Cleaning contractors who look after supermarkets, clinics and schools need a compact robot that scrubs and dries hard indoor floors by itself while people are about. It lays down clean water, scrubs, and takes the dirty water up again, so that the floor can be walked on at once. It must also fetch dirt from along walls and out of corners, and turn in dead-end aisles. Staff fill, empty and rinse it without tools, often carelessly. Two people lift it into a van. It is a middle-priced product: cost matters, but a standstill costs the buyer more.

The maker is an equipment builder with its own machining, sheet-metal work, welding and assembly. Outside suppliers cover castings, forgings, extrusions, springs, gears, coatings, electronics, printed parts and all common plastics processes.

| Target | Limit |
|---|---|
| Yearly volume | 200 |
| Size over everything, lid shut | 800 long, 750 wide, 850 mm high |
| Dry mass | 50 kg |
| Water carried, for strength | 22 kg |
| Usable clean / dirty water | at least 10 / 7.5 litres |
| Scrubbed width | at least 350 mm |
| Working speed | at least 0.7 m/s |
| Supply and mean power at work | 24 V, 450 W |
| Run time at that power | at least 2 h |
| Ramp, laden | climb 1:12, and hold with the power off |
| Touching a person, or reaching a floor edge | stop in time at any speed; safety functions to ISO 13849-1 PL d |
| Overfilling by hose | 12 l/min must not reach the electronics |
| Existing dock | two sprung contacts, one above the other, 33 mm apart, their middle 308 mm above the floor; they reach out 100 mm, with open space below 260 mm; sideways error ±40 mm |

---

## What the wheels carry

My group estimate of the dry mass is 57 kg: frame 11, hub motors 8, battery 9, brushes 7, squeegee 3, tanks and fan 6.5, skin 9, electronics 3.5. With 22 kg of water that makes 79 kg, or 775 N. I estimate the centre of mass 125 mm ahead of the drive axle. The castors' wheels trail, and touch the floor 326 mm ahead going forward and 386 mm going back. The drive wheels then carry about 500 N and the castors 250 to 300 N, or 400 N in a hard stop. On an uneven floor one wheel may take its whole end's share, so each mount is sized for that.

A 1:12 ramp pulls with 775 / 12 = 65 N.

## Fitting brushes, wheels and squeegee into the footprint

The squeegee must come last, so it trails behind the drive axle. The brushes work between axle and castors. The battery sits low in front, and both tanks stand on a shelf above.

| Choice | Taken | Alternative | Why it loses |
|---|---|---|---|
| Scrubbing | two 200 mm discs, turning opposite ways | one 350 mm disc | It must clear the wheel mounts, so its front edge lies about 45 mm further forward. Its drag also twists the robot off course; two discs cancel. |
| Drive | two 165 mm hub motors | geared motors in line with the wheels | Only 70 mm is free between wheel mount and lift tower. |
| Lifts | parallel arms, 100 mm | single pivot | The squeegee's arms swing 38° in all. On one pivot the blades would tilt by that much. |
| Skin | formed ABS, 3 mm | 1 mm stainless sheet | About 1.2 m² of skin weighs 4 kg in ABS and 9.5 kg in steel, and the crowned faces would need press tools. |

Two discs side by side leave an unscrubbed strip. I set their centres 201 mm apart on a line 10° askew: 201 × cos 10° = 198 mm, so the tracks overlap by 2 mm and cover 398 mm. Two side brushes reach 333 mm from the middle, past the bumper at 282 mm, and sweep dirt in from the walls.

## Forces on each axis

| Axis | Needs | Has |
|---|---|---|
| Drive wheel | (65 N ramp + 23 N rolling) × 0.0825 m / 2 = 3.6 N m | 8 N m, 15 peak |
| Wheel brake | 65 × 0.0825 / 2 = 2.7 N m | 5 N m, applied by springs |
| Disc brush | 46 N × 0.35 × 0.075 m = 1.2 N m | 4 N m |
| Side brush | about 0.5 N m, estimated | 1.5 N m |
| Brush lift | (52 N weight + 63 N springs) × 100 / 55 = 209 N | 300 N |
| Squeegee lift | 51 N at the lift pin | 300 N |

The drive load ends in a folded 4 mm steel hanger. One wheel with 500 N, 59 mm outboard of the mount's middle, twists its web with 29.5 N m, shared by both ends: 3 × 14,750 / (48 × 4²) = 58 MPa, or 102 MPa where holes leave 27 mm, against 235 / √3 = 136 MPa for S235 in shear. Shocks from door sills and fatigue have yet to be worked out.

## Following the floor

The brush deck's weight alone is a light scrubbing load. Two extension springs across the arms add about 40 N when it is down. A slotted link lets the self-locking actuator run on 5 mm past floor contact, so the deck floats.

The squeegee needs more freedom. It hangs from its actuator through a spring preloaded to 70 N, so the raised bar yields to a trapped finger or a foot, and the gears are spared. It swings 15° each way on an upright pivot to follow turns, and two springs centre it. Rollers limit the blades' bite to 4 mm. The rear blade is screwed along its mid-height, so it turns over and wears on four edges. The bar comes to a nose in the middle, where a dip tube draws the water off.

## Stopping in time

The emergency stop, both bumper zones and four drop sensors go to a two-channel safety controller. It drops the motor supply, removes the drive's torque and lets the spring brakes close, with no processor of the control boards in between.

At 0.8 m/s on a wet floor the robot needs 0.8 × 0.1 + 0.8² / (2 × 1.1) = 0.37 m. No bumper of sensible depth gives that. It therefore drives fast only while a camera sees 1 m of clear floor, and creeps at 0.15 m/s near anything. On a level floor a stop from 0.2 m/s would take 28 mm of the cushion's 30 mm; from 0.15 m/s it takes 0.15 × 0.05 + 0.15² / (2 × 1.1) = 0.018 m.

Down a 1:12 ramp only 1.1 − 9.81 / 12 = 0.28 m/s² is left. A stop from full speed would take 0.08 + 0.8² / (2 × 0.28) = 1.2 m, more than the 1 m seen to be clear, and one from 0.15 m/s would take 0.048 m. There it always creeps at 0.1 m/s, and stops in 0.1 × 0.05 + 0.1² / (2 × 0.28) = 0.023 m.

The front drop sensors dip 35° and see the floor about 390 mm ahead of the castors. At 45° they would see only 295 mm ahead, less than a stop from full speed takes. The flatter beam is 416 mm long, so the sensors have a range of 600 mm.

## Water above electronics

The filler and the dirty tank's cover open into a welded tray, which is sealed to both tanks. Its overflow has a 23 mm bore: with 50 mm of water above it, 415 mm² × 0.6 m/s = 15 l/min leaves under the base.

The fan's 8 kPa pulls on the dirty tank's broad wall with 0.368 × 0.273 × 8,000 = 800 N, so two struts hold the walls apart. How far 5 mm of HDPE creeps between them has to be tested.

## Pieces for 200 robots a year

At this volume I avoid hard tools, except for small repeated mouldings.

| Family | Material | Process and what it asks |
|---|---|---|
| Base, hangers, bridge, uprights | mild steel S235, 1.5–4 mm | laser, fold, weld, powder coat; holes near bends are drilled later |
| Tower, arms, yokes, squeegee carriage | stainless 304, 2–3 mm | laser, fold; pin holes reamed afterwards to line up |
| Shelf, panel, top frame, deck | aluminium 5052, 2–4 mm | laser; shelf and panel folded |
| Axle clamps | aluminium 6061 | milled; both halves alike |
| Pins of the lifts | stainless 303 | turned |
| Squeegee bar | aluminium A356 | sand cast with draft; seats routed |
| Blades | natural rubber | die-cut |
| Tanks | HDPE | rotationally moulded; one mould for both |
| Shells, cap, skirt; band | ABS; PC | vacuum formed with draft, then routed |
| Sonar pods, side hoods | ABS | injection moulded |

Motors, actuators, fan, pump, battery, sensors, safety controller, castors and brushes are bought.

## Cables and hoses

An upright panel in front of the tanks carries the electronics, and cables fan out from it. Both lifts have slack loops. The cap's loom ends in one plug, and the shells' leads hang in loops so that a shell can stand off before it is unplugged. A 32 mm suction hose rises behind a bulge in the rear shell.

## Building and servicing

1. Weld the base; add skirt, wheels, castors, bumper and fan.
2. Build both lifts on their tower, and screw it under the base.
3. Add battery, shelf, electronics panel, tanks and hoses.
4. Close with the top frame, shells, cap and lid; fit the disc brushes last.

The disc brushes push off their magnets by finger. The squeegee comes off two knobs, but its hose stays clipped on. Filler, tank cover and main switch lie under the lid, and a drain hose pulls out at the side. Cap, knobs and valve turn by hand, so filling, emptying and rinsing need no tools.

## Against the brief

| Target | Result | Verdict |
|---|---|---|
| Size, 800 × 750 × 850 mm | 725 long with the squeegee swung, 666 wide, 746 high | met |
| Dry mass 50 kg | 57 kg estimated | missed |
| 22 kg of water | included in the wheel loads above | met at the wheel mounts at rest; shelf to be load-tested |
| Clean water, 10 l | 0.052 m² × 0.217 m = 11.3 l from the filled signal down to the pump's cut-out | met |
| Dirty water, 7.5 l | 0.051 m² × 0.177 m, less pipes and struts = 8.6 l | met |
| Scrubbed width, 350 mm | 398 mm | met |
| Speed, 0.7 m/s | 0.8 m/s on clear floor, except down a ramp; 0.15 m/s near anything, so along walls and shelves too | met on clear floor; missed along walls, where scanner and sensing edges must make full speed safe |
| 450 W | fan 200, brushes 80, side brushes 30, controls 50, pump, valve and brakes 36, drive 50 = 446 W | to be tested; no reserve |
| Run time, 2 h | 25.6 V × 40 Ah / 450 W = 2.3 h when new; 2 h takes 88 % of the capacity | to be tested with the power; the supplier must say how long the battery keeps 88 % |
| Ramp | torques above; bumper needs 13 mm of its 36, squeegee 19 of its 65 | met; wet grip to be tested |
| Touch and floor edge | in time at a creep, 18 mm on a level floor and 23 mm down a 1:12 ramp, but only the front and its corners feel a touch; the drop sensors see about 390 mm ahead of the castors, and 370 is needed at full speed | missed at full speed and down a ramp, where parts without a safety rating set the speed, and for a touch at the flanks or behind; wet grip and drop sensors to be tested; PL d to be validated |
| Overfilling, 12 l/min | 15 l/min | met by the overflow; foam seals to be tested |
| Dock | strips at 33 mm pitch, straight for ±47 mm (±40 asked); the squeegee stands 71 mm behind them | met |
| Cost | | not costed; parts and hours have to be priced |
| Turning in dead ends | on the spot, 2 × (√(225² + 385²) + 108) = 1,108 mm across | the buyer must name the narrowest aisle |
| Walls, corners, dry floor | side brushes reach 51 mm past the bumper at the sides and 11 mm in front; the blades span 614 mm | pick-up to be tested |

These weak spots remain. Full speed relies on a camera that is not safety-rated; a PL d laser scanner must release it instead, which is dear and draws on the last 4 W; what it takes beyond them must come off the fan. Its place and its view through the front shell have to be worked out. Down a ramp the computer's inertial unit holds the robot to 0.1 m/s, and is not safety-rated either; a PL d tilt sensor must set that limit, and the wet grip behind the 23 mm is to be tested. Both feel a slope only once the robot is on it, and from full speed it would take 0.08 + (0.8² − 0.1²) / (2 × 0.28) = 1.2 m to slow down there. So it must creep before it reaches the ramp's top, and what tells it to, at PL d, has to be worked out. The drop sensors meet the floor at a flat angle, and must be tested on dark and wet floors. The flanks and the rear have no bumper, and are watched by sonars; they need sensing edges, wired to the safety controller and clear of squeegee and dock. The edges' height, travel and mounting have to be worked out. The dirty tank can fill before the clean one is empty, and then the pump stops. How much water comes back must be measured, and the clean tank's filled signal set to match, but not below the 10 litres asked. The extra 7 kg makes the van lift heavier than asked; the battery must come out by hand first, which leaves 57 − 9 = 48 kg to lift. The frame also needs handles: the side covers' grips are only 10 mm deep, in 3 mm ABS. The battery lies behind a screwed shell and under a screwed strap, so a hatch, a catch and a plug for it have to be worked out.

Open points, not yet in the model:

- No release without scanner, tilt sensor, a creep that begins ahead of ramps, sensing edges, lifting handles and the battery that comes out by hand.
- The buyer must say whether 57 kg with the battery in will do.

design.py (build123d, millimetres) builds the pieces and their assembly, and ends with product, the parts list, where each made piece names the folder of its shop programs. Its other words: bodies: what moves as one, the first standing still; joins: how the copies of a body hold; joints: a tree, each at 0 in the pose drawn; stops: copies that meet at the end of a range; loops: pins that close a linkage; followers: pushed along until they touch; rolls: how it runs on the floor; springs: their two ends; cables: drawn only; order: each copy with the way it comes from, and how far; show: about six seconds of the product at work; along: threaded on before the wire is fixed; carries: the load of its use; yearly: how many are made in a year; spec: the ratings, loads, sizes and flows of such a product; drives: what moves each axis; tools: tool points with their payload. Part 1 of 5:

FILE: design.py
"""Compact autonomous floor scrubber-dryer. x right, y forward, z up; origin on the floor under the drive axle."""
import functools
import math

from build123d import *


# ---- Skin. Shells, skirt, band and cap share one origin, on the floor under the middle of the body.
WIDTH, LENGTH, HEIGHT = 540, 595, 715
TAIL = 150  # rear face to drive axle
MID = LENGTH / 2 - TAIL
WALL = 3
SIDE_CROWN, END_CROWN, CORNER = 6, 12, 92
FOOT, SHOULDER = 177.5, 622  # foot of the silver shell, foot of the black band
LEAN, TUCK = 20, 9  # the shell leans in evenly, and tucks in further at the shoulder
SEAM, SEAM_GAP = 186, 0.8  # end shells meet the side covers here
SKIRT_ROWS = [(128, -2.5), (144, -1.7), (150, 0.3), (177, 1.5)]  # height, set-back
SKIRT_FLANGE = 32
SCALLOP_X, SCALLOP_ROWS = 82, [(143, 41, -5), (152, 46, 4), (179, 60, 10)]  # height, width, depth
BAND_TOP, BAND_BACK, BAND_TRIM, GLUE_LINE = 656, (30.5, 32), 0.15, 0.2
BAND_SEAL = (8, 3, 2)  # foam tape between top frame and band: wide, free and squeezed
CAP_ROWS = [(BAND_TOP, 31.5), (672, 32.5), (HEIGHT, 58)]
HOSE_COVER_W, HOSE_COVER_TOP, HOSE_COVER_OUT = (74, 48), (253, 235), (-7, 36)  # at its root, at its crest
RECESS_Z, RECESS_W, RECESS_H, RECESS_R, RECESS_BACK = 308, 172, 79, 16, 14  # floor of the contact recess
CARRIER_W, CARRIER_H, CARRIER_T, CARRIER_R, CARRIER_CHAMFER = 158, 70, 12, 14, 4
STRIP_L, STRIP_W, STRIP_T, STRIP_PITCH, STRIP_STUDS, STRIP_SUNK = 108, 14, 2, 33, 70, 1
POD_X, POD_Z, POD_L, POD_H, POD_PITCH = 152, 511, 58, 31, 27
POD_FACE, POD_WALL, POD_FLANGE = WALL + 1.5, 2, (34, 43)  # wall and flange
FLANK_POD_X, FLANK_POD_Z = 110, 215  # two more pods low in each side cover
SONAR_D, SONAR_L = 16, 10
DRIVER, DRIVER_Z, DRIVER_PLUG = (50, 30, 14), 420, (14, 10, 16)  # the sonars' driver inside each shell
PORT_D, PORT_BORE, PORT_FLANGE, PORT_L = 20, 14, 28, 14
WINDOW_W, WINDOW_H, WINDOW_R, WINDOW_LAP, WINDOW_T = 62, 32, 6, 4, (3.5, 2)
WINDOW_Z, FRONT_WINDOW_Z = 691, 560
FLOOR_PANE, FLOOR_WINDOW_Z = (84, 50), 474
LIGHT_Z, LIGHT_H, LIGHT_BARS = 640, 14, [(79, 136), (141, 169)]
LIGHT_X, LIGHT_BOARD, LIGHT_SCREWS = 120, (116, 24), 104
LABEL_X, LABEL_Z, LABEL = -72, 199, (57, 38, 0.5)
HOOD_L, HOOD_OUT, HOOD_SONAR_Z, HOOD_WALL = 120, 261, 639, 2.5
HOOD_ROWS = [(230, HOOD_L + 1, SHOULDER, 673), (243, HOOD_L, SHOULDER + 0.4, 672), (HOOD_OUT, 76, SHOULDER + 1, 654)]  # x, length, foot, top
LIDAR_SLOT, DROP_SLOT, CHARGE_Z, CHARGE_D = (320, 24), (24, 16), 320, 20
HOSE_SLOT, HOSE_NOTCH = ((52, 70), (-10, 44)), (72, 90)  # room for the suction hose in skirt and base plate
GRIP_Z, GRIP, VENT_Z, VENT = 520, (130, 44, 10), 290, (110, 6, 14, 5)  # side grip and vents
LID_W, LID_REAR, HINGE_Y, LID_T, LID_R, HINGE_X = 372, -218, 62, 4, 40, 105
WELL_DEEP, GUTTER, WELL_OPEN = 8, 24, (318, -210, 57)
SCREEN_Y, SCREEN, SCREEN_RIM = 146, (132, 76, 18), 5
STOP_Y, STOP_RISE, BUTTON_X = 212, 31, 110
SOUNDER_Y, SOUNDER_D, SOUNDER_L = 200, 22, 24  # ahead of the power button
POST_X, POST_YS, POST_D = 172, (-150, 30), 12
BLOCK_L, BLOCK_W, BLOCK_H, BLOCK_HOLE, BLOCK_PILOT = 25, 20, 16, 15, 3.2
END_BLOCKS, SIDE_BLOCKS = (135, 112), (84, 140)  # from the middle: rear and front; foot, clear of the wheels' brakes, and top

# ---- Frame
BEND_R = {0.8: 1, 1.5: 2, 2: 2.5, 3: 4, 4: 5}  # inside radius by sheet thickness
BASE_Z, BASE_T, BASE_BACK = 171, 3, 7
BASE_TOP = BASE_Z + BASE_T
SHELF_Z, SHELF_T, SHELF_YS, SHELF_LIP = 339, 4, (-92, 250), 34
TOP_T = 2
TOP_Z = SHOULDER - TOP_T
SHELL_TOP = TOP_Z - 1
UPRIGHT_X, UPRIGHT_YS, UPRIGHT_W, UPRIGHT_T, UPRIGHT_TAB, UPRIGHT_HOLE = 196, (-35, 232), 44, 1.5, 29, 18
SHELF_BOLT_Z, PANEL_BOLT_ZS = 319, (400, 570)
SHELF_WINDOWS = [((100, 75), (110, 84)), ((78, 180), (96, 70))]  # middle and size, on both sides

# ---- Running gear
WHEEL_D, WHEEL_W, WHEEL_X = 165, 50, 205
AXLE_Z = WHEEL_D / 2
AXLE_D, AXLE_FLATS, AXLE_L = 16, 14, 83  # hub motor shaft, from the wheel's middle
BRAKE_D, BRAKE_ZS, BRAKE_DISC = 76, (31, 55), (64, 35, 4)  # on the outboard end of that shaft; disc: across, place, thickness
CLAMP_X, CLAMP_L, CLAMP_W, CLAMP_H, CLAMP_GAP, CLAMP_BOLTS = 146, 38, 58, 18, 1, (22, 40)
DOWEL, DOWEL_PRESS, DOWEL_SLIP, DOWEL_PITCH = (5, 12), 4.97, 5.1, 44
HANGER_T, HANGER_SPAN, HANGER_W = 4, 80, 48
HANGER_Z = AXLE_Z + CLAMP_GAP / 2 + CLAMP_H
CASTOR_X, CASTOR_Y, CASTOR_H, CASTOR_D, CASTOR_TRAIL, CASTOR_HOLES = 75, 356, 100, 75, 30, (61.5, 51.5)
BRIDGE_T, BRIDGE_SPAN, BRIDGE_L = 4, 256, 84
BUMPER_Y, BUMPER_ZS, BUMPER_T, BUMPER_HALF, BUMPER_R, BUMPER_WING = 430, (36, 100), 4, 244, 60, 95  # inside of the carrier
CUSHION_FRONT, CUSHION_SIDE, CUSHION_R, CUSHION_LEAD = 48, 34, 100, (62, 90, 10)  # its leads: x, z and hole
STAY_T, STAY_W, STAY_FLANGES, STAY_STUD_ZS = 2, 46, (16, 34), (50, 86)
STAY_X = (BRIDGE_SPAN + BRIDGE_T + STAY_W) / 2

# ---- The two lifts: parallel arms, each pair raised by a linear actuator
ARM_L, ARM_LIFT, ARM_W, ARM_T, ARM_R, ARM_WEB, ARM_PITCH = 100, 55, 94, 2, 9.5, 16.5, 36
PIN_D, PIN_PLAY, BUSH_D, BUSH_FLANGE = 8, 0.04, 10, 1
CHEEK_T = 3
CHEEK_OUT = ARM_W / 2 + BUSH_FLANGE + 0.5 + CHEEK_T
YOKE_L, YOKE_PIN, YOKE_SCREWS = 40, 22, 30
TOWER_SCREWS = [(k * 33, y) for k in (-1, 1) for y in (36, 74)]
DECK_PIVOT, DECK_LIFT = (72, 107), 35  # y and z of the lower arm's pin in the tower; these arms stand level when raised
SQUEEGEE_PIVOT, SQUEEGEE_ANGLE = (38, 87), 19  # these arms swing as far under level as they stand over it
EYE_Z, EYE_D, EYE_PIN, CLEVIS = 321, 18, 6, (25, 30, 3, 24)
ACTUATOR_IN, ACTUATOR_TUBE, ACTUATOR_MOTOR, ACTUATOR_OFF = 145, 28, 34, 34
FORK_D, FORK_TIP, FORK_FLOAT, FORK_PIN, FORK_TOP = 25, 10, 10, 28, 38
OVERRUN = FORK_FLOAT / 2  # the rod runs on this far once the floor carries the load, which can then follow the floor 9 up or down
GIVE, SHANK_D, COLLAR_H, GIVE_L, GIVE_WASHER = 38, 18, 14, 80, 1.5  # the squeegee's link: it gives until the rollers stand on the floor
BRUSH_COIL, CENTRING_COIL, GIVE_COIL = (13, 2), (10, 1.8), (25, 2.5)  # across, wire
HOOK_SEAT, HOOK_GROOVE = 6, 2.5  # the extension springs' open hooks are as wide as their coils
HOOK_X = CHEEK_OUT + 8


def along_arm(pivot, way, angle, reach, level=0):
    """y and z of a point on a lower (level 0) or upper (level 1) arm."""
    return pivot[0] + way * reach * math.cos(math.radians(angle)), pivot[1] + level * ARM_PITCH + reach * math.sin(math.radians(angle))


LIFTS = [(DECK_PIVOT, 1, 0), (SQUEEGEE_PIVOT, -1, SQUEEGEE_ANGLE)]
YOKES = [along_arm(*lift, ARM_L) for lift in LIFTS]
LIFT_PINS = [along_arm(*lift, ARM_LIFT, 1) for lift in LIFTS]
SQUEEGEE_LIFT = 2 * ARM_L * math.sin(math.radians(SQUEEGEE_ANGLE))

# ---- Brushes
DECK_Y, DECK_TOP = YOKES[0][0], YOKES[0][1] - YOKE_PIN
DECK_T, DECK_R, SHROUD_H, SHROUD_FLANGE, SHROUD_SCREW, FINGER_HOLE = 3, 95, 38, 19, 88, (78, 24)
BRUSH_PITCH, BRUSH_D, BRUSH_H, BRUSH_BACK = 201, 200, 32, 12
DECK_SKEW, DECK_SHIFT = -10, -8  # the deck stands askew, so that the brushes' tracks overlap by 2
BRUSH_X = BRUSH_PITCH / 2
NOZZLE_Y, NOZZLE_Z, WATER_RING = 44, 6.5, (12, 6, 6)  # the brush's gutter: width, depth, holes
MOTOR_D, MOTOR_L, MOTOR_PCD, MOTOR_PILOT, MOTOR_SHAFT, MOTOR_COLLAR = 63, 150, 50, 36, 12, 15
KEY_W, KEY_L, KEY_SUNK, KEYWAY_W, KEYWAY_TO = 4, 16, 2.5, 4.05, 7.8  # DIN 6885, sliding fit D10
HUB_D, HUB_T, HUB_SPIGOT, HUB_SPIGOT_L, HUB_PINS, HUB_PIN_PRESS, MAGNET = 68, 9, (32, 24), 11, 24.5, 5.97, (15, 3)
HUB_Z = DECK_LIFT + BRUSH_H
SWEEP_X, SWEEP_Y, SWEEP_D = 225, 385, 216  # the side brushes reach 24 past the squeegee's tips, and 11 past the bumper's face
SWEEP_BRACKET, SWEEP_TURN, SWEEP_HOLE = (48, 30, 2, 104), 40, 40  # span, width, thickness, height of its floor; it lies across the body's corner
SWEEP_PILOT, SWEEP_PCD, SPINDLE_AF, SPINDLE_ZS, SPINDLE_SCREW_Z = 22.2, 28, 16, (25, 99), 92

# ---- Squeegee, raised as drawn
SWING_Y, SWING_Z, SWING = YOKES[1][0], YOKES[1][1] - YOKE_PIN, 15
BLADE_LOW, BLADE_TOP, BLADE_T, STRAP_T = 65, 119, 3, 1.5
BAR_LOW, BAR_TOP, BAR_ROOF, BAR_WALL, BAR_FRONT = 84, 122, 8, 6, -143
SEAT = [(0, -218), (60, -186), (244, -168)]  # rear blade's seat: nose, flank, wing
SEAT_R, SWEEP_BACK = 18, 45  # the ends sweep forward at this angle
BAR_END, STRAP_END, BLADE_END, FRONT_END = 263, 280, 307, 267
STRAP_LOW, STRAP_SCREWS, FRONT_SCREWS = 76, (32, 85, 256), (-235, -141, -47, 47, 141, 235)
BAR_SCREW_Z = (BLADE_LOW + BLADE_TOP) / 2  # so the rear blade turns over, and wears on four edges
TONGUE_W, TONGUE_Y, TONGUE_T, KNOB_X, KNOB_Y = 124, -103, 6.5, 45, -119
LEVEL_SCREWS = [(k * (KNOB_X + off), KNOB_Y - off) for k in (-1, 1) for off in (-10, 10)]  # the bar stands on a pair astride each knob, which set its pitch and roll
SUCTION_MOUTH, SUCTION_LEAN, SUCTION_D, SUCTION_BORE, SUCTION_L = (-192, 76), 32, 32, 27, 92  # y and z of the dip tube's mouth, in the nose
CARRIAGE_T, CARRIAGE_HALF, CARRIAGE_NECK, CARRIAGE_YS = 3, 88, 80, (-90, -97, -135)
RIB_X, RIB_T, RIB_LOW, RIB_YS = 20.5, 3, 79, (-40, -133)  # under the carriage's neck
WASHER_D, WASHER_T, JOURNAL_D, SWING_PLAY, SPANNER_PITCH = 36, 1, 12, 0.25, 24
ROLLER_D, ROLLER_W, ROLLER_Y, ROLLER_SHIM, ANCHOR_X = 40, 15.5, -116, 1, 69
BLADE_BITE, ROLLER_SET = 4, 4  # the rollers are set this far up or down in their slots, as the blades wear
ROLLER_Z, SPRING_Z = BLADE_LOW + BLADE_BITE + ROLLER_D / 2, 87.3

# ---- Tanks and plumbing
TANK_W, TANK_D, TANK_YS, TANK_R, TANK_CORNER = 368, 162, (-8, 158), 14, 40
TANK_WALL, CLEAN_WALL = 5, 4  # only the recovery tank bears suction
PAD_T, PAD_SET = 6, 4  # foam on tanks and battery: free and squeezed
TANK_Z, TANK_TOP = SHELF_Z + SHELF_T, TOP_Z - PAD_SET
TANK_H = TANK_TOP - TANK_Z
SUMP_X, SUMP_D, SUMP_DEEP = 140, (48, 42), 9
STRUT_X, STRUT_D = 55, 20  # two struts hold the recovery tank's walls apart against the suction
MOUTH, COVER, COVER_KNOB_X, GASKET_T, GASKET_SET = (240, 76, 22), (296, 100, 6), 135, 6, 4
RIVET_HEAD, HANDLE, HANDLE_Y = 1.5, (96, 35, 10), -12  # handle: centres, height, rod
FILLER_D, FILLER_NECK, FILLER_FLANGE, FILLER_CAP = 70, 30, (88, 3), (82, 22)
TRAY_HALF, TRAY_YS, TRAY_R, TRAY_WALL, TRAY_TOP = 189, (-65.5, 208), 20, 1.5, 701  # middle of the wall round the tanks' openings
COVER_HATCH, FILLER_HATCH, SEAL_W = (300, 104, 22), 96, 9
OVERFLOW_AT, OVERFLOW, OVERFLOW_Z = (-174, 75), (25, 1), 156  # across and wall; its foot. It passes a filling hose's 15 l/min with the tray 50 deep at most
INLET_Y, FAN_X, PIPE_D, PIPE_WALL, PIPE_L = -56, -96, 32, 2.5, 245
INLET_Z, FAN_PIPE_Z = 309, 319  # feet of the two standpipes
DRAIN_D, OUTLET_D, STUB_ZS = 25, 12, (304, TANK_Z - SUMP_DEEP + TANK_WALL)
CUFF_WALL, CUFF_GRIP, CUFF_L = 4, 24, 32
DRAIN_AT, DRAIN_SLOT = (218, 245, 145), ((196, 93), 96, 40, 60)  # the hose's valve in its holder; the slot's middle, length, width and angle
FLOAT_OFF, FLOAT_D, SCREEN_D, SCREEN_WALL, SCREEN_L, BASKET = 48, 40, 50, 2.2, 72, (112, 42, 92)
BASKET_T, BASKET_LIP, BASKET_RETURN = 0.8, 26, 20
FULL_AT, FULL_Z, EMPTY_AT, EMPTY_Z, BRIM_Z, LEVEL_THREAD = (82, -25), 525, (0, -14), 368, 585, 10  # level switches, in each tank's own axes, and the levels that work them
BASKET_X, BASKET_Y, BASKET_SCREWS = 42, 35, 56
FAN_D, FAN_FEET, FAN_TURN, FAN_H, FAN_OUT, BUFFER_H = 124, 72, 78, 112, (-41, 90), 15
FAN_OUT_D, FAN_OUT_L, EXHAUST_R, SILENCER_D, SILENCER_ZS, SILENCER_FEET = 36, 80, 36, 52, (140, 225), 70
PUMP_AT, PUMP_FEET, VALVE_AT, VALVE_FEET, STRAINER_AT, STRAINER_FEET, BOWL_D = (112, 30), 56, (-204, 100), 36, (-204, 180), 52, 36

# ---- Electrics
BATTERY, BATTERY_Y, TRAY_T, TRAY_LIP, HOLD_W, HOLD_T, HOLD_FOOT = (280, 130, 155), 283, 1.5, 9, 30, 2, 26
BATTERY_DRAIN = (-15, (230, 90, 20), (230, 74, 20))  # place and size of the windows under the pack: in the base plate, in its tray
LIDAR_Y, LIDAR_Z, LIDAR_FEET = 382, 226, 76
DROP_AT, DROP_SPLAY, DROP_DIP, DROP_KNEE, DROP_SEAT, DROP_T, DROP_W = (166, 370), 20, 35, 60, 22, 2, 26  # these two see the floor 390 ahead of the castors, outside the tyres' tracks
REAR_DROP_AT, BARREL_HOLE = (238, -72), 12.5  # these two look straight down, behind and outside the tyres
PANEL_Y, PANEL_T, PANEL_ZS, PANEL_LIP = 245, 4, (352, 612), 32
GROMMET_HOLE, WHEEL_LEADS, BUMPER_LEAD_Y, TUBE_AT = 20, ((-90, 100), (90, 78)), 366, (45, 194)  # grommets in the base plate
BOARD, BOARD_T, STANDOFF_H = (140, 100), 1.6, 10
BOARD_HOLES = [(x, y) for x in (-65, 0, 65) for y in (-45, 45)]
PLUG_ROWS = (41, -41, -14)  # the sockets stand in rows: x by name, row by row
CONTROL_PLUGS = ({"safety": -52, "cap": -28, "right sonars": 13, "front sonars": 26, "rear sonars": 39, "left sonars": 52},
                 {"supply": -52, "coil": -40, "can out": -27, "can in": -14, "computer": 12, "tank full": 32, "tank empty": 46},
                 {"remote": -22, "precharge": -13, "lidar": 5})
MOTOR_PLUGS = ({"squeegee lift": -52, "brush lift": -41, "can out": -27, "can in": -14, "fan": 24, "supply": 48},
               {"right brush": -50, "right side brush": -33.5, "water valve": -23, "pump": -12.5, "brakes": 13.5, "left side brush": 24, "left brush": 46})
CONTROL_AT, POWER_AT = (-112, 548), (112, 548)  # x and z of the boards' middles
# Units on the panel: x, z, size across, up and out, screw pitch
COMPUTER, WHEEL_DRIVE = (-112, 420, (124, 104, 42), 138), (112, 420, (124, 97, 31), 138)
CONVERTER, CONTACTOR, PRECHARGE, SAFETY = (0, 582, (50, 56, 24), 62), (0, 527, (44, 44, 52), 58), (0, 482, (36, 36, 26), 50), (0, 408, (45, 100, 66), 58)
PANEL_UNITS = [COMPUTER, WHEEL_DRIVE, CONVERTER, CONTACTOR, PRECHARGE, SAFETY]
PANEL_WINDOW = (110, 66)  # behind each board
BREAKER_X, BREAKER_Z, BREAKER, BREAKER_BUSH = 60, 680, (52, 36, 46), (12, 9)  # outside the tray's wall, above any spill; its lever is reached under the lid
GLANDS, GLAND_D, GLAND_H = [(BREAKER_X + 16 * i, 325 + 28 * i) for i in (-1, 0, 1)], 16, 23  # the breaker's three cables pass the top frame in these
SOCKET, SOCKET_FEET, SOCKET_TAIL, JUNCTION = (54, 26, 20), 68, 10, (36, 36, 22)
CAP_SOCKET_AT, JUNCTION_AT, CAP_DRIVER_AT = (-90, 330), (-162, 272), (-100, 350)
SHELL_SOCKET_Z, SHELL_JUNCTION_AT, CHARGE_INLET = 520, (-150, 400), (0, 268)  # on the left rear upright; x and z in the rear shell, and on the battery's front
CAMERA_Y, CAMERA, CAMERA_SCREWS, CAMERA_FOOT = 390, (58, 26, 24), 40, 30
FLOOR_KNEE, FLOOR_DIP, FLOOR_SEAT = 535, 40, 17  # the second camera sees the floor from 0.2 to 2 m ahead of the bumper

UP, DOWN = (Align.CENTER, Align.CENTER, Align.MIN), (Align.CENTER, Align.CENTER, Align.MAX)
X, Y, Z = Vector(1, 0, 0), Vector(0, 1, 0), Vector(0, 0, 1)
SIDES = (-1, 1)
BODY = Location((0, MID, 0))


# ================================================================ Shared sketches and places
def spot(at, z=Z, x=None):
    """A place at a point, with its z (and x) turned the way given."""
    return Location(Plane(at, x_dir=x, z_dir=z))


def pillow(z, half_w, half_l, side_crown, end_crown, corner):
    """A level outline with four crowned sides and round corners."""
    x, y = half_w - side_crown, half_l - end_crown
    with BuildSketch(Plane.XY.offset(z)) as outline:
        with BuildLine():
            for k in SIDES:
                ThreePointArc((k * x, -k * y), (k * half_w, 0), (k * x, k * y))
                ThreePointArc((k * x, k * y), (0, k * half_l), (-k * x, k * y))
        make_face()
        fillet(outline.vertices(), corner)
    return outline.sketch


def plan(z, back, wall=0.0):
    """The body's outline at a height, set back from that of its foot."""
    return pillow(z, WIDTH / 2 - back - wall, LENGTH / 2 - back - wall, SIDE_CROWN, END_CROWN, CORNER - 0.4 * back - wall)


def pane(plane, at, w, h, r):
    with BuildSketch(plane) as outline:
        with Locations(at):
            RectangleRounded(w, h, r)
    return outline.sketch


def bent(plane, points, t, radius=None):
    """Section of a sheet whose middle follows the points."""
    with BuildLine() as middle:
        FilletPolyline(points, radius=radius or BEND_R[t] + t / 2)
    with BuildSketch(plane) as section:
        add(middle.line)
        trace(line_width=t)
    return section.sketch


def set_back(z):
    t = (z - FOOT) / (SHOULDER - FOOT)
    return LEAN * t + TUCK * max(t, 0) ** 8


def lean(z):
    return math.degrees(math.atan(set_back(z + 0.5) - set_back(z - 0.5)))


def on_skin(turn, u, z, depth=0.0, back=None):
    """A level place on the rear (turn 0), right (90), front (180) or left (270) face, u from its middle; its y points inward."""
    back = (set_back(z) if back is None else back) + depth
    reach, half, crown = (LENGTH / 2, WIDTH / 2 - SIDE_CROWN, END_CROWN) if turn % 180 == 0 else (WIDTH / 2, LENGTH / 2 - END_CROWN, SIDE_CROWN)
    radius = ((half - back) ** 2 + crown**2) / (2 * crown)
    angle = math.asin(u / radius)
    return Rot(0, 0, turn) * Location((u, back - reach + radius * (1 - math.cos(angle)), z), (0, 0, math.degrees(angle)))


def facing(turn, u, z, depth):
    """The same place, with its z square to the shell and pointing out."""
    return on_skin(turn, u, z, depth) * Rot(90 - lean(z), 0, 0)


def through(place):
    """x and z at which a fitting's axis passes the middle of the wall."""
    point = (place * Pos(0, 0, WALL / 2)).position
    return round(point.X, 2), round(point.Z, 2)


def level(places):
    return [(round(p.position.X, 2), round(p.position.Y, 2)) for p in places]


def blocks(z, side):
    return [on_skin(90 * i, k * u, z + BLOCK_H / 2, WALL + 0.08) for i, u in enumerate((END_BLOCKS[0], side, END_BLOCKS[1], side)) for k in SIDES]


FOOT_BLOCKS, TOP_BLOCKS = blocks(SKIRT_ROWS[-1][0] + 0.05, SIDE_BLOCKS[0]), blocks(TOP_Z - BLOCK_H, SIDE_BLOCKS[1])
FOOT_HOLES, TOP_HOLES = (level(p * Pos(0, BLOCK_HOLE, 0) for p in places) for places in (FOOT_BLOCKS, TOP_BLOCKS))
PODS = [facing(turn, k * POD_X, POD_Z, WALL + 0.2) for turn in (0, 180) for k in SIDES]
PODS += [facing(turn, k * FLANK_POD_X, FLANK_POD_Z, WALL + 0.2) for turn in (90, 270) for k in SIDES]
PORT = facing(0, 0, POD_Z, WALL + 0.1)
FRONT_WINDOW, FLOOR_WINDOW = facing(180, 0, FRONT_WINDOW_Z, WALL + 0.42), facing(180, 0, FLOOR_WINDOW_Z, WALL + 0.5)
FLOOR_FACE = Location((0, CAMERA_Y, FLOOR_KNEE), (-90 - FLOOR_DIP, 0, 0)) * Pos(0, FLOOR_SEAT)
CAP_SLOPE = math.degrees(math.atan2(CAP_ROWS[2][1] - CAP_ROWS[1][1], CAP_ROWS[2][0] - CAP_ROWS[1][0]))
CAP_FACE = on_skin(0, 0, WINDOW_Z, back=CAP_ROWS[1][1] + (WINDOW_Z - CAP_ROWS[1][0]) * math.tan(math.radians(CAP_SLOPE))) * Rot(90 - CAP_SLOPE, 0, 0)
CAP_WINDOW = CAP_FACE * Pos(0, 0, -WALL - 0.27)
RECESS = spot((0, RECESS_BACK - LENGTH / 2, RECESS_Z), -Y, X)
STUDS = [(i * STRIP_STUDS / 2, k * STRIP_PITCH / 2) for k in SIDES for i in SIDES]
LIGHTS = [on_skin(turn, k * LIGHT_X, LIGHT_Z, 15, sum(BAND_BACK) / 2) * Rot(90, 0, 0) for turn in (0, 180) for k in SIDES]
POSTS = [(k * POST_X, y) for y in POST_YS for k in SIDES]
WELL_Z = HEIGHT - WELL_DEEP
HINGE_HOLE, HINGE_T, HINGE_K = 12.5, 5, 11
HINGE_SCREWS = [k * HINGE_X + i * HINGE_HOLE for k in SIDES for i in SIDES]
UPRIGHTS = [Location((k * UPRIGHT_X, y, BASE_TOP), (0, 0, 90 - 90 * k)) for y in UPRIGHT_YS for k in SIDES]
UPRIGHT_HEADS = level(p * Pos(UPRIGHT_HOLE, 0, 0) for p in UPRIGHTS)
FAN = Location((FAN_X, TANK_YS[0], BASE_TOP + BUFFER_H))
FAN_EARS = [(FAN_FEET * math.cos(a), FAN_FEET * math.sin(a)) for a in (math.radians(FAN_TURN + 120 * i) for i in range(3))]
FAN_HOLES = level(FAN * Pos(*ear) for ear in FAN_EARS)
HOLD_X = BATTERY[0] / 2 + HOLD_FOOT - 8
HOLD_SCREWS = [(k * HOLD_X, BATTERY_Y) for k in SIDES]
DROP_BRACKETS = [Location((k * DROP_AT[0], DROP_AT[1], BASE_TOP), (0, 0, -k * DROP_SPLAY)) for k in SIDES]
DROP_FACE = Location((0, 0, DROP_KNEE), (90 - DROP_DIP, 0, 0)) * Pos(0, DROP_SEAT, DROP_T / 2)
DROP_SIGHTS = [(p * DROP_FACE * Pos(0, 0, -74)).position for p in DROP_BRACKETS]  # where the beams pass the shell
REAR_DROPS = [(k * REAR_DROP_AT[0], REAR_DROP_AT[1]) for k in SIDES]
CHARGE_PORT = facing(180, 0, CHARGE_Z, -0.02)
DECK = Location((0, DECK_Y, DECK_TOP))
DECK_PLATE = DECK * Location((0, DECK_SHIFT), (0, 0, DECK_SKEW))
BRUSHES = [DECK_PLATE * Location((k * BRUSH_X, 0, -DECK_TOP), (0, 0, 90 - 90 * k)) for k in SIDES]
NOZZLES = [(k * BRUSH_X, NOZZLE_Y) for k in (-1, 0, 1)]  # the tee stands between them
FINGER_HOLES = [(k * (BRUSH_X + FINGER_HOLE[0]), 0) for k in SIDES]
SUCTION = Location((0, *SUCTION_MOUTH), (-SUCTION_LEAN, 0, 0))
RECOVERY, CLEAN = (Location((0, y, TANK_Z), (0, 0, turn)) for y, turn in zip(TANK_YS, (0, 180)))
SUMPS, LEVEL_SWITCHES = level(p * Pos(SUMP_X, 0) for p in (RECOVERY, CLEAN)), level([RECOVERY * Pos(*FULL_AT), CLEAN * Pos(*EMPTY_AT)])
EXHAUST = FAN * spot((FAN_OUT[0], FAN_OUT_L, FAN_OUT[1]), Y, -Z)
SILENCER = Location((EXHAUST.position.X, EXHAUST.position.Y + EXHAUST_R, BASE_Z), (0, 0, 90))
SILENCER_SCREWS = level(SILENCER * Pos(k * SILENCER_FEET / 2, 0) for k in SIDES)
WELD_NUTS = {5: (10, 4, 7), 6: (11, 5, 8), 8: (14, 6.5, 10.5)}  # DIN 929: across flats, high, hole in the sheet
DECK_SCREWS = [(k * BRUSH_X + i * MOTOR_PCD / 8**0.5, j * MOTOR_PCD / 8**0.5) for k in SIDES for i in SIDES for j in SIDES]
SHROUD_SCREWS = [(k * BRUSH_X, j * SHROUD_SCREW) for k in SIDES for j in SIDES]
UNIT_SCREWS = [(x + k * pitch / 2, z) for x, z, _, pitch in PANEL_UNITS for k in SIDES]
BOARD_SCREWS = [(x + u, z + v) for x, z in (CONTROL_AT, POWER_AT) for u, v in BOARD_HOLES]
PUMP, VALVE, STRAINER, LIDAR = (Location((*at, BASE_TOP)) for at in (PUMP_AT, VALVE_AT, STRAINER_AT, (0, LIDAR_Y)))
BASE_SCREWS = level(place * Pos(k * pitch / 2, 0) for place, pitch in ((PUMP, PUMP_FEET), (VALVE, VALVE_FEET), (STRAINER, STRAINER_FEET), (LIDAR, LIDAR_FEET)) for k in SIDES)
SOCKET_HOLES = [(k * SOCKET_FEET / 2, 0) for k in SIDES]
GROMMETS = [*WHEEL_LEADS, *((k * CUSHION_LEAD[0], BUMPER_LEAD_Y) for k in SIDES), TUBE_AT]
SWEEPS = [Location((k * SWEEP_X, SWEEP_Y, 0), (0, 0, 90 + k * (90 + SWEEP_TURN))) for k in SIDES]  # their x points into the body


# ================================================================ Skin
def rear_plane(out):
    """An upright plane, this far out from the foot of the rear face."""
    return Plane.XZ.offset(LENGTH / 2 + out)


def hull(wall):
    with BuildPart() as body:
        loft([plan(z, set_back(z), wall / math.cos(math.radians(lean(z)))) for z in range(160, 641, 40)])
    return body.part


def new_edges(before, part):
    """Edges of the part that lie in the box of a feature just made."""
    box = before.bounding_box()
    return part.edges().filter_by(lambda e: all(a - 0.01 < v < b + 0.01 for p in (e @ 0, e @ 1) for a, v, b in zip(box.min, p, box.max)))


@functools.cache
def rear_form(wall):
    """The rear shell as a solid: its outside (wall 0), or the face that lies on the forming tool."""
    mitre = wall * math.tan(math.pi / 8)
    with BuildPart() as body:
        add(hull(wall))
        split(bisect_by=Plane.XZ.offset(SEAM - 10))
        floor = rear_plane(-RECESS_BACK - wall)
        recess = [pane(floor.offset(h), (0, RECESS_Z), RECESS_W + 2 * (h + mitre), RECESS_H + 2 * (h + mitre), RECESS_R + h + mitre) for h in (0, 20)]
        loft(recess, mode=Mode.SUBTRACT)
        fillet(new_edges(recess[1].moved(Pos(0, 19, 0)) + recess[1], body.part).filter_by(lambda e: max((e @ 0).Y, (e @ 1).Y) < floor.origin.Y - 1), 8 - wall)
        rows = zip(HOSE_COVER_W, HOSE_COVER_TOP, HOSE_COVER_OUT, (12, 8))
        loft([pane(rear_plane(out - wall), (0, top - 0.7 * wall - 45), w - 1.5 * wall, 90, r - wall) for w, top, out, r in rows])
        fillet(body.faces().sort_by(Axis.Y)[0].edges(), 4.5 - wall)
    return body.part


@functools.cache
def front_form(wall):
    with BuildPart() as body:
        add(hull(wall))
        split(bisect_by=Plane.XZ.offset(10 - SEAM), keep=Keep.BOTTOM)
    return body.part


@functools.cache
def side_form(wall):
    """The right side cover, with a sunken grip."""
    w, h, deep = GRIP
    mitre = wall * math.tan(math.pi / 8)
    with BuildPart() as body:
        add(hull(wall))
        with Locations((WIDTH / 2, 0, 400)):
            Box(120, 2 * SEAM + 20, 600, mode=Mode.INTERSECT)
        floor = Plane.YZ.offset(WIDTH / 2 - set_back(GRIP_Z) - deep - wall)
        grip = [pane(floor.offset(k), (0, GRIP_Z), w + 2 * (k + mitre), h + 2 * (k + mitre), 14 + k + mitre) for k in (0, 20)]
        loft(grip, mode=Mode.SUBTRACT)
        fillet(new_edges(grip[1].moved(Pos(-19, 0, 0)) + grip[1], body.part).filter_by(lambda e: min((e @ 0).X, (e @ 1).X) > floor.origin.X + 1), 8 - wall)
    return body.part


def pod_holes(turn):
    with BuildSketch() as holes:
        with Locations([through(p) for p in PODS[turn // 90:turn // 90 + 2]]):
            SlotOverall(POD_L + 0.8, POD_H + 0.8)
    return holes.sketch


@functools.cache
def rear_holes():
    with BuildSketch(Plane.XZ.offset(SEAM + 40)) as holes:
        add(pod_holes(0))
        with Locations(through(PORT)):
            Circle(PORT_D / 2 + 0.3)
        with Locations([(x, RECESS_Z + z) for x, z in STUDS]):
            Circle(2.25)
    return holes.sketch


@functools.cache
def front_holes():
    """Pods, depth cameras, lidar, drop sensors and charge socket."""
    with BuildSketch(Plane.XZ.offset(-LENGTH / 2 - 5)) as holes:
        add(pod_holes(180))
        for window, (w, h) in ((FRONT_WINDOW, (WINDOW_W, WINDOW_H)), (FLOOR_WINDOW, FLOOR_PANE)):
            with Locations(through(window)):
                RectangleRounded(w + 0.8, h + 0.8, WINDOW_R + 0.4)
        with Locations((0, LIDAR_Z)):
            SlotOverall(*LIDAR_SLOT)
        with Locations([(p.X, p.Z) for p in DROP_SIGHTS]):
            SlotOverall(*DROP_SLOT, rotation=90)
        with Locations((0, CHARGE_Z)):
            Circle(CHARGE_D / 2 + 0.3)
    return holes.sketch


@functools.cache
def side_holes():
    """Vents and pods."""
    length, width, pitch, count = VENT
    with BuildSketch(Plane.YZ.offset(WIDTH / 2 - 30)) as holes:
        with Locations((0, VENT_Z)), GridLocations(length + 20, pitch, 2, count):
            SlotOverall(length, width)
        with Locations([through(Rot(0, 0, -90) * p) for p in PODS[4:6]]):
            SlotOverall(POD_L + 0.8, POD_H + 0.8)
    return holes.sketch


def make_rear_shell():
    with BuildPart() as shell:
        add(rear_form(0))
        add(rear_form(WALL), mode=Mode.SUBTRACT)
        with Locations((0, -SEAM - SEAM_GAP - 100, FOOT)):
            Box(WIDTH + 20, 200, SHELL_TOP - FOOT, align=UP, mode=Mode.INTERSECT)
        extrude(rear_holes(), 100, mode=Mode.SUBTRACT)
    return shell.part


def make_front_shell():
    with BuildPart() as shell:
        add(front_form(0))
        add(front_form(WALL), mode=Mode.SUBTRACT)
        with Locations((0, SEAM + SEAM_GAP + 100, FOOT)):
            Box(WIDTH + 20, 200, SHELL_TOP - FOOT, align=UP, mode=Mode.INTERSECT)
        extrude(front_holes(), 70, mode=Mode.SUBTRACT)
    return shell.part


def make_side_cover():
    with BuildPart() as cover:
        add(side_form(0))
        add(side_form(WALL), mode=Mode.SUBTRACT)
        with Locations((WIDTH / 2, 0, FOOT)):
            Box(100, 2 * SEAM, SHELL_TOP - FOOT, align=UP, mode=Mode.INTERSECT)
        extrude(side_holes(), 40, mode=Mode.SUBTRACT)
    return cover.part


def trapezium(z, x, widths, ys, r):
    with BuildSketch(Plane.XY.offset(z)) as outline:
        with BuildLine():
            Polyline([(x + k * widths[i] / 2, ys[i]) for k, i in ((-1, 0), (1, 0), (1, 1), (-1, 1))], close=True)
        make_face()
        fillet(outline.vertices(), r)
    return outline.sketch


def scallop(wall):
    rear = 0.91 * wall - LENGTH / 2
    with BuildPart() as dent:
        loft([trapezium(z - 0.52 * wall, 0, (w + 64 + 0.8 * wall, w - 2 * deep + 0.8 * wall), (rear - 30, rear + 2 + deep), 3 + wall) for z, w, deep in SCALLOP_ROWS], ruled=True)
    return dent.part


@functools.cache
def skirt_form(wall):
    (low, low_back), top, rear = SKIRT_ROWS[0], SKIRT_ROWS[-1][0] - wall, -LENGTH / 2
    dent = scallop(wall)
    rows = [(low - 30, low_back - 1.5), *((z - 0.25 * wall, back) for z, back in SKIRT_ROWS[1:-1]), (top, SKIRT_ROWS[-1][1])]
    with BuildPart() as body:
        loft([plan(z, back, wall) for z, back in rows], ruled=True)
        with Locations([(k * SCALLOP_X, 0) for k in SIDES]):
            add(dent, mode=Mode.SUBTRACT)
        loft([trapezium(z, 0, [w + 2 * flare + more for w, more in zip(HOSE_COVER_W, (8 - 2.1 * wall, -1.5 * wall))], (rear + 20, rear - HOSE_COVER_OUT[1] - flare + wall), 8 - wall)
              for z, flare in ((low - 30, 3.5), (top, 0))])
        fillet(body.faces().sort_by(Axis.Z)[-1].edges(), 4 - 0.85 * wall)
    return body.part


@functools.cache
def skirt_holes():
    with BuildSketch() as holes:
        add(plan(0, SKIRT_FLANGE))
        add(trapezium(0, 0, HOSE_SLOT[0], [y - LENGTH / 2 for y in HOSE_SLOT[1]], 10))
        fillet(holes.vertices().filter_by(lambda v: abs(v.X) < HOSE_SLOT[0][1] and -LENGTH / 2 + 20 < v.Y < 0), 6)
        with Locations([(x, y - MID) for x, y in level(SWEEPS)]):
            Circle(SWEEP_HOLE / 2 - 1)  # the side brushes' motors
        with Locations(FOOT_HOLES):
            Circle(2.4)
        with Locations([(x, y - MID) for x, y in REAR_DROPS]):
            Circle(BARREL_HOLE / 2 + 0.25)
    return holes.sketch


def make_skirt():
    with BuildPart() as skirt:
        add(skirt_form(0))
        add(skirt_form(WALL), mode=Mode.SUBTRACT)
        split(bisect_by=Plane.XY.offset(SKIRT_ROWS[0][0]))
        extrude(skirt_holes().moved(Pos(0, 0, BASE_Z)), 10, dir=Z, mode=Mode.SUBTRACT)
    return skirt.part


@functools.cache
def band_form(wall):
    slope = (BAND_BACK[1] - BAND_BACK[0]) / (BAND_TOP - SHOULDER)
    with BuildPart() as body:
        loft([plan(z, BAND_BACK[0] + slope * (z - SHOULDER), wall) for z in (SHOULDER - 25, BAND_TOP + 10)])
    return body.part


def light_bars(sides, play):
    with BuildSketch(Plane.XZ.offset(LENGTH / 2 - 60)) as bars:
        for k in sides:
            for start, end in LIGHT_BARS:
                with Locations((k * (start + end) / 2, LIGHT_Z)):
                    RectangleRounded(end - start + 2 * play, LIGHT_H + 2 * play, 4 + play)
    return bars.sketch


def make_band():
    with BuildPart() as band:
        add(band_form(0))
        add(band_form(WALL), mode=Mode.SUBTRACT)
        with Locations((0, 0, SHOULDER + BAND_SEAL[2])):
            Box(WIDTH, LENGTH, BAND_TOP - BAND_TRIM - SHOULDER - BAND_SEAL[2], align=UP, mode=Mode.INTERSECT)
        slots = extrude(light_bars(SIDES, 0.3), 40, mode=Mode.PRIVATE)
        with PolarLocations(0, 2):
            add(slots, mode=Mode.SUBTRACT)
        with Locations((0, 0, HOOD_SONAR_Z)):
            Cylinder(6, WIDTH, rotation=(0, 90, 0), mode=Mode.SUBTRACT)  # leads of the side sonars
    return band.part


def make_right_light_guide():
    with BuildPart() as guide:
        extrude(pane(Plane(LIGHTS[1]), (0, 0), *LIGHT_BOARD, 4), 20)
        add(band_form(WALL + 0.03), mode=Mode.INTERSECT)
        extrude(pane(Plane(LIGHTS[1]), (0, 0), LIGHT_SCREWS - 12, LIGHT_BOARD[1] + 2, 1), 8, mode=Mode.SUBTRACT)  # room for the LEDs
        add(extrude(light_bars([1], 0), 40, mode=Mode.PRIVATE) & band_form(-0.5) - band_form(WALL + 1))
        with Locations(LIGHTS[1]), GridLocations(LIGHT_SCREWS, 1, 2, 1):
            Cylinder(1.15, 9, align=UP, mode=Mode.SUBTRACT)
    return guide.part


def make_left_light_guide():
    with BuildPart() as guide:
        add(mirror(make_right_light_guide(), Plane.YZ, mode=Mode.PRIVATE))
    return guide.part


@functools.cache
def cap_form(wall):
    (low, low_back), (knee, knee_back), (top, top_back) = CAP_ROWS
    slope, mitre = math.radians(CAP_SLOPE), wall * math.tan(math.pi / 8)
    rows = [plan(low - 25, low_back - 1.5, wall), plan(knee - 0.3 * wall, knee_back, wall), plan(top - wall, top_back, wall / math.cos(slope) - wall * math.tan(slope))]
    with BuildPart() as body:
        loft(rows, ruled=True)
        fillet(body.edges().group_by(Axis.Z)[2], 14 - wall)
        rear, front = LID_REAR + 3, HINGE_Y + GUTTER
        loft([pane(Plane.XY.offset(WELL_Z - wall + h), (0, (rear + front) / 2), LID_W - 6 + 2 * (h + mitre), front - rear + 2 * (h + mitre), LID_R - 3 + h + mitre) for h in (0, 12)], mode=Mode.SUBTRACT)
        fillet(body.faces().sort_by(Axis.Z)[-1].edges(), 6 - wall)
    return body.part


@functools.cache
def cap_holes():
    w, rear, front = WELL_OPEN
    with BuildSketch(Plane.XY.offset(WELL_Z - 6)) as holes:
        with Locations((0, (rear + front) / 2)):
            RectangleRounded(w, front - rear, 25)
        with Locations((0, SCREEN_Y)):
            RectangleRounded(SCREEN[0] + 1, SCREEN[1] + 1, 4)
        with Locations((0, STOP_Y)):
            Circle(22.3 / 2)  # 22 mm panel hole, IEC 60947-5-1
        with Locations((BUTTON_X, SCREEN_Y)):
            Circle(19.2 / 2)
        with Locations((BUTTON_X, SOUNDER_Y)):
            Circle(SOUNDER_D / 2 + 0.15)
        with Locations(POSTS + [(x, HINGE_Y + HINGE_HOLE) for x in HINGE_SCREWS]):
            Circle(2.25)
    return holes.sketch


def cap_window_hole():
    return pane(Plane(CAP_FACE), (0, 0), WINDOW_W + 0.5, WINDOW_H + 0.5, WINDOW_R + 0.25)


def make_cap():
    with BuildPart() as cap:
        add(cap_form(0))
        add(cap_form(WALL), mode=Mode.SUBTRACT)
        split(bisect_by=Plane.XY.offset(BAND_TOP))
        extrude(cap_holes(), 20, mode=Mode.SUBTRACT)
        extrude(cap_window_hole(), 6, both=True, mode=Mode.SUBTRACT)
    return cap.part


def hood_form(wall):
    with BuildPart() as body:
        for (x, length, low, high), inward in zip(HOOD_ROWS, (0.4 * wall, 0.4 * wall, wall)):
            ends = wall if x < HOOD_OUT else 0.45 * wall
            with BuildSketch(Plane.YZ.offset(x - inward)), Locations((0, (low + wall + high - ends) / 2)):
                RectangleRounded(length - 2 * ends, high - ends - low - wall, 8 - wall)
        loft(ruled=True)
        fillet(body.edges().group_by(Axis.X)[-1], 4 - wall)
    return body.part


def hood_seats():
    return band_form(-GLUE_LINE), cap_form(-GLUE_LINE)


def make_side_hood():
    """Stands out from band and cap, and carries a sonar that looks sideways."""
    with BuildPart() as hood:
        add(hood_form(0))
        add(hood_form(HOOD_WALL), mode=Mode.SUBTRACT)
        with Locations(spot((HOOD_OUT, 0, HOOD_SONAR_Z), X)):
            Cone(SONAR_D / 2 + 1.7, SONAR_D / 2 + 2, SONAR_L + 1.6, align=DOWN)
            Cone(SONAR_D / 2 + 0.05, SONAR_D / 2 + 0.15, SONAR_L, align=DOWN, mode=Mode.SUBTRACT)
            Cylinder(5, 20, align=DOWN, mode=Mode.SUBTRACT)
        for form in hood_seats():
            add(form, mode=Mode.SUBTRACT)
    return hood.part


def make_lid():
    """Origin on the hinge line, at the lid's underside."""
    with BuildPart() as lid:
        with BuildSketch() as outline:
            Rectangle(LID_W, HINGE_Y - LID_REAR, align=(Align.CENTER, Align.MAX))
            fillet(outline.vertices().group_by(Axis.Y)[0], LID_R)
            fillet(outline.vertices().group_by(Axis.Y)[-1], 12)
            with Locations([(k * HINGE_X, 0) for k in SIDES]):
                RectangleRounded(42, 12.5, 2, mode=Mode.SUBTRACT)
            with Locations((0, LID_REAR - HINGE_Y + 36)):
                SlotOverall(90, 22, mode=Mode.SUBTRACT)  # finger slot
            with Locations([(x, -HINGE_HOLE) for x in HINGE_SCREWS]):
                Circle(2.25, mode=Mode.SUBTRACT)
        extrude(amount=LID_T)
    return lid.part


def shell_block(z):
    """Cemented inside a shell; its mitred end lies on the leaning wall."""
    rise = BLOCK_H / 2 * math.tan(math.radians(lean(z + BLOCK_H / 2)))
    with BuildPart() as block:
        with BuildSketch(Plane.YZ):
            Polygon((-rise, -BLOCK_H / 2), (BLOCK_L, -BLOCK_H / 2), (BLOCK_L, BLOCK_H / 2), (rise, BLOCK_H / 2), align=None)
        extrude(amount=BLOCK_W / 2, both=True)
        with Locations((0, BLOCK_HOLE)):
            Hole(BLOCK_PILOT / 2)
    return block.part


def make_foot_block():
    return shell_block(SKIRT_ROWS[-1][0])


def make_top_block():
    return shell_block(TOP_Z - BLOCK_H)


def pod_hollow():
    with BuildPart() as hollow:
        with BuildSketch(Plane.XY.offset(-POD_WALL)):
            SlotOverall(POD_L - 2 * POD_WALL, POD_H - 2 * POD_WALL)
        extrude(amount=POD_FACE, taper=1)
    return hollow.part


def make_sonar_pod():
    """Origin on the flange that is bonded inside the shell."""
    with BuildPart() as pod:
        with BuildSketch(Plane.XY.offset(-POD_WALL)):
            SlotOverall(POD_L, POD_H)
        extrude(amount=POD_FACE + POD_WALL, taper=1)
        fillet(pod.edges().group_by(Axis.Z)[-1], 1.2)
        with BuildSketch():
            RectangleRounded(*POD_FLANGE, 4)
        extrude(amount=-POD_WALL)
        add(pod_hollow(), mode=Mode.SUBTRACT)
        with Locations((0, 0, POD_FACE)), GridLocations(POD_PITCH, 1, 2, 1):
            Cone(SONAR_D / 2 + 1.7, SONAR_D / 2 + 2, SONAR_L + 1.6, align=DOWN)  # sleeves
            Cone(SONAR_D / 2 + 0.05, SONAR_D / 2 + 0.15, SONAR_L, align=DOWN, mode=Mode.SUBTRACT)
            Cone(SONAR_D / 2, SONAR_D / 2 + 2, 1, align=DOWN, mode=Mode.SUBTRACT)
            Hole(5)
    return pod.part


def make_camera_port():
    with BuildPart() as port:
        Cylinder(PORT_D / 2, WALL + 1, align=UP)
        chamfer(port.edges().group_by(Axis.Z)[-1], 0.5)
        Cylinder(PORT_FLANGE / 2, PORT_L - WALL - 1, align=DOWN)
        Hole(PORT_BORE / 2)
    return port.part


def glazing(w, h):
    with BuildPart() as window:
        with BuildSketch():
            RectangleRounded(w + 2 * WINDOW_LAP, h + 2 * WINDOW_LAP, WINDOW_R + WINDOW_LAP)
        extrude(amount=-WINDOW_T[1])
        with BuildSketch():
            RectangleRounded(w, h, WINDOW_R)
        extrude(amount=WINDOW_T[0])
    return window.part


def make_window():
    return glazing(WINDOW_W, WINDOW_H)


def make_floor_window():
    return glazing(*FLOOR_PANE)


def make_contact_carrier():
    with BuildPart() as carrier:
        with BuildSketch():
            RectangleRounded(CARRIER_W, CARRIER_H, CARRIER_R)
        extrude(amount=CARRIER_T)
        chamfer(carrier.edges().group_by(Axis.Z)[-1], CARRIER_CHAMFER)
        with BuildSketch(Plane.XY.offset(CARRIER_T)), GridLocations(1, STRIP_PITCH, 1, 2):
            SlotOverall(STRIP_L + 0.4, STRIP_W + 0.4)
        extrude(amount=-STRIP_SUNK, mode=Mode.SUBTRACT)
        with Locations(STUDS):
            Hole(2.25)
    return carrier.part


def make_contact_strip():
    with BuildPart() as strip:
        with BuildSketch():
            SlotOverall(STRIP_L, STRIP_W)
            with GridLocations(STRIP_STUDS, 1, 2, 1):
                Circle(2, mode=Mode.SUBTRACT)  # for self-clinching studs M4
        extrude(amount=STRIP_T)
    return strip.part


def make_rating_plate():
    with BuildPart() as plate:
        with BuildSketch():
            RectangleRounded(*LABEL[:2], 2)
        extrude(amount=LABEL[2])
    return plate.part

def make_cap_post():
    length = WELL_Z - WALL - SHOULDER
    with BuildPart() as post:
        Cylinder(POST_D / 2, length, align=UP)
        chamfer(post.edges().filter_by(GeomType.CIRCLE), 0.5)
        with Locations(spot((0, 0, 0), -Z), spot((0, 0, length))):
            Hole(2, 11)
    return post.part


# ================================================================ Frame. A hole at a thread's own size is tapped.
def channel(span, height, t):
    """Middle line of a U that stands on z = 0."""
    return [(-span / 2, height), (-span / 2, t / 2), (span / 2, t / 2), (span / 2, height)]


def make_base_plate():
    with BuildPart() as plate:
        with BuildSketch() as outline:
            add(plan(0, BASE_BACK).moved(BODY))
            with Locations((0, -TAIL)):
                Rectangle(2 * SCALLOP_X + 76, 2 * 22, mode=Mode.SUBTRACT)
                RectangleRounded(HOSE_NOTCH[0], 2 * HOSE_NOTCH[1], 20, mode=Mode.SUBTRACT)
            fillet(outline.vertices().filter_by(lambda v: abs(v.Y + TAIL - 22) < 0.1), 4)
            with Locations([(x, y - 3) for x, y in level(BRUSHES)]):
                SlotOverall(MOTOR_D + 16, MOTOR_D + 9, rotation=90, mode=Mode.SUBTRACT)
            with Locations([(0, y + ACTUATOR_OFF / 2) for y, _ in LIFT_PINS]):
                SlotCenterToCenter(ACTUATOR_OFF, ACTUATOR_MOTOR + 10, rotation=90, mode=Mode.SUBTRACT)
            with Locations([p * Pos(-SWEEP_HOLE / 2, 0) for p in SWEEPS]):
                SlotCenterToCenter(SWEEP_HOLE, SWEEP_HOLE, mode=Mode.SUBTRACT)  # open to the corner
            with Locations(TOWER_SCREWS):
                Circle(2.75, mode=Mode.SUBTRACT)
            with Locations(DRAIN_SLOT[0]):
                SlotOverall(*DRAIN_SLOT[1:], mode=Mode.SUBTRACT)
            with Locations(GROMMETS):
                Circle(GROMMET_HOLE / 2, mode=Mode.SUBTRACT)
            with Locations((0, BATTERY_Y + BATTERY_DRAIN[0])):
                RectangleRounded(*BATTERY_DRAIN[1], mode=Mode.SUBTRACT)
            with Locations([(k * 120, -85) for k in SIDES]):
                RectangleRounded(136, 56, 20, mode=Mode.SUBTRACT)  # cooling air for the fan's motor
            with Locations([(x, y + MID) for x, y in FOOT_HOLES]):
                Circle(2.4, mode=Mode.SUBTRACT)
            for holes, d in ((HOLD_SCREWS, WELD_NUTS[5][2]), (FAN_HOLES + [DRAIN_AT[:2]], 4), (BASE_SCREWS + SILENCER_SCREWS, 3), (REAR_DROPS, BARREL_HOLE),
                             (level([SILENCER]), SILENCER_D + 1), ([STRAINER_AT], BOWL_D + 2), ([OVERFLOW_AT], OVERFLOW[0] + 2)):
                with Locations(holes):
                    Circle(d / 2, mode=Mode.SUBTRACT)
        extrude(amount=BASE_T)
    return plate.part


CLAMP_HOLES = [(i * CLAMP_BOLTS[0] / 2, j * CLAMP_BOLTS[1] / 2) for i in SIDES for j in SIDES]
DOWEL_HOLES = [(0, k * DOWEL_PITCH / 2) for k in SIDES]


def make_wheel_hanger():
    """The welding jig holds both hangers in line by their dowel holes, which then set the wheels' toe."""
    with BuildPart() as hanger:
        extrude(bent(Plane.YZ, channel(HANGER_SPAN, BASE_Z - HANGER_Z, HANGER_T), HANGER_T), HANGER_W / 2, both=True)
        for holes, d in ((CLAMP_HOLES, WELD_NUTS[6][2]), (DOWEL_HOLES, DOWEL_SLIP)):
            with Locations(holes):
                Cylinder(d / 2, 20, mode=Mode.SUBTRACT)
    return hanger.part


def make_axle_clamp():
    """One of two like halves that squeeze the flats of the hub motor's shaft; origin on the split face."""
    with BuildPart() as clamp:
        Box(CLAMP_L, CLAMP_W, CLAMP_H, align=UP)
        fillet(clamp.edges().filter_by(Axis.Z), 4)
        Box(CLAMP_L, AXLE_D + 0.1, AXLE_FLATS - CLAMP_GAP, mode=Mode.SUBTRACT)
        with Locations(CLAMP_HOLES):
            Hole(3.3)
        with Locations(DOWEL_HOLES):
            Hole(DOWEL_PRESS / 2)
    return clamp.part


CASTOR_BOLTS = [(k * CASTOR_X + i * CASTOR_HOLES[0] / 2, j * CASTOR_HOLES[1] / 2) for k in SIDES for i in SIDES for j in SIDES]


def make_castor_bridge():
    """Origin between the castors, on the underside."""
    with BuildPart() as bridge:
        extrude(bent(Plane.XZ, channel(BRIDGE_SPAN, BASE_Z - CASTOR_H, BRIDGE_T), BRIDGE_T), BRIDGE_L / 2, both=True)
        with Locations(CASTOR_BOLTS):
            Cylinder(WELD_NUTS[8][2] / 2, 12, mode=Mode.SUBTRACT)
    return bridge.part


SWEEP_HOLES = [(i * SWEEP_PCD / 8**0.5, j * SWEEP_PCD / 8**0.5) for i in SIDES for j in SIDES]


def make_side_brush_bracket():
    span, width, t, z = SWEEP_BRACKET
    with BuildPart() as bracket:
        extrude(bent(Plane.YZ, channel(span, BASE_Z - z, t), t), width / 2, both=True)
        Cylinder(SWEEP_PILOT / 2, 10, mode=Mode.SUBTRACT)
        with Locations(SWEEP_HOLES):
            Cylinder(1.7, 10, mode=Mode.SUBTRACT)
    return bracket.part


TOWER_PINS = [(y, z + k * ARM_PITCH) for y, z in (DECK_PIVOT, SQUEEGEE_PIVOT) for k in (0, 1)]


def make_link_tower():
    """Hangs under the base plate and carries the fixed pins of all four arms; origin on its top, over the axle."""
    (front, high), (rear, low) = ((y, z - BASE_Z - 12) for y, z in (DECK_PIVOT, SQUEEGEE_PIVOT))
    with BuildPart() as tower:
        extrude(bent(Plane.XZ, [(x, -z) for x, z in channel(2 * CHEEK_OUT - CHEEK_T, -low, CHEEK_T)], CHEEK_T), 100, both=True)
        with BuildSketch(Plane.YZ) as side:
            Polygon((rear - 14, 5), (rear - 14, low), (rear + 10, low), (rear + 10, high), (front + 14, high), (front + 14, 5), align=None)
            fillet(side.vertices().filter_by(lambda v: v.Y < 0), 8)
            with Locations([(y, z - BASE_Z) for y, z in TOWER_PINS]):
                Circle(PIN_D / 2, mode=Mode.SUBTRACT)
        extrude(amount=CHEEK_OUT, both=True, mode=Mode.INTERSECT)
        with Locations(TOWER_SCREWS):
            Cylinder(WELD_NUTS[5][2] / 2, 10, mode=Mode.SUBTRACT)
    return tower.part


def make_upright():
    """Welded to the base plate by web and flanges. Origin under the web's inner face; flanges and tab point to +x."""
    t, height = UPRIGHT_T, TOP_Z - BASE_TOP
    half = (UPRIGHT_W - t) / 2
    with BuildPart() as upright:
        extrude(bent(Plane.XZ, [(t / 2, 0), (t / 2, height - t / 2), (UPRIGHT_TAB, height - t / 2)], t), half - 5, both=True)
        extrude(bent(Plane.XY, [(16, -half), (t / 2, -half), (t / 2, half), (16, half)], t), height - 8, dir=Z)
        with Locations((UPRIGHT_HOLE, 0, height)):
            Cylinder(3.2, 2 * t, mode=Mode.SUBTRACT)  # clinch nut M5
        with Locations([spot((0, 0, z - BASE_TOP), X) for z in (SHELF_BOLT_Z, *PANEL_BOLT_ZS)]):
            Cylinder(2.75, 2 * t, mode=Mode.SUBTRACT)
        with Locations([spot((0, 0, SHELL_SOCKET_Z + z - BASE_TOP), X) for z, _ in SOCKET_HOLES]):
            Cylinder(2.25, 2 * t, mode=Mode.SUBTRACT)
    return upright.part


def make_shelf():
    """Carries both tanks; origin on its underside, over the axle."""
    rear, front = SHELF_YS
    with BuildPart() as shelf:
        line = [(x, SHELF_T - z) for x, z in channel(2 * UPRIGHT_X - SHELF_T, SHELF_LIP + SHELF_T, SHELF_T)]
        extrude(bent(Plane.XZ.offset(-front), line, SHELF_T), front - rear, dir=-Y)
        with BuildSketch():
            with Locations(SUMPS):
                Circle(SUMP_D[0] / 2 + 0.2)
            with Locations(LEVEL_SWITCHES):
                Circle(11)
            with Locations(OVERFLOW_AT):
                Circle(OVERFLOW[0] / 2 + 0.5)
            with Locations((0, INLET_Y)):
                Circle(21)
            with Locations((FAN_X, TANK_YS[0])):
                Circle(21)
            for (x, y), size in SHELF_WINDOWS:
                with Locations([(k * x, y) for k in SIDES]):
                    RectangleRounded(*size, 15)
        extrude(amount=SHELF_T, mode=Mode.SUBTRACT)
        with Locations([spot((0, y, SHELF_BOLT_Z - SHELF_Z), X) for y in UPRIGHT_YS]):
            Cylinder(3.2, WIDTH, mode=Mode.SUBTRACT)  # clinch nuts M5
    return shelf.part
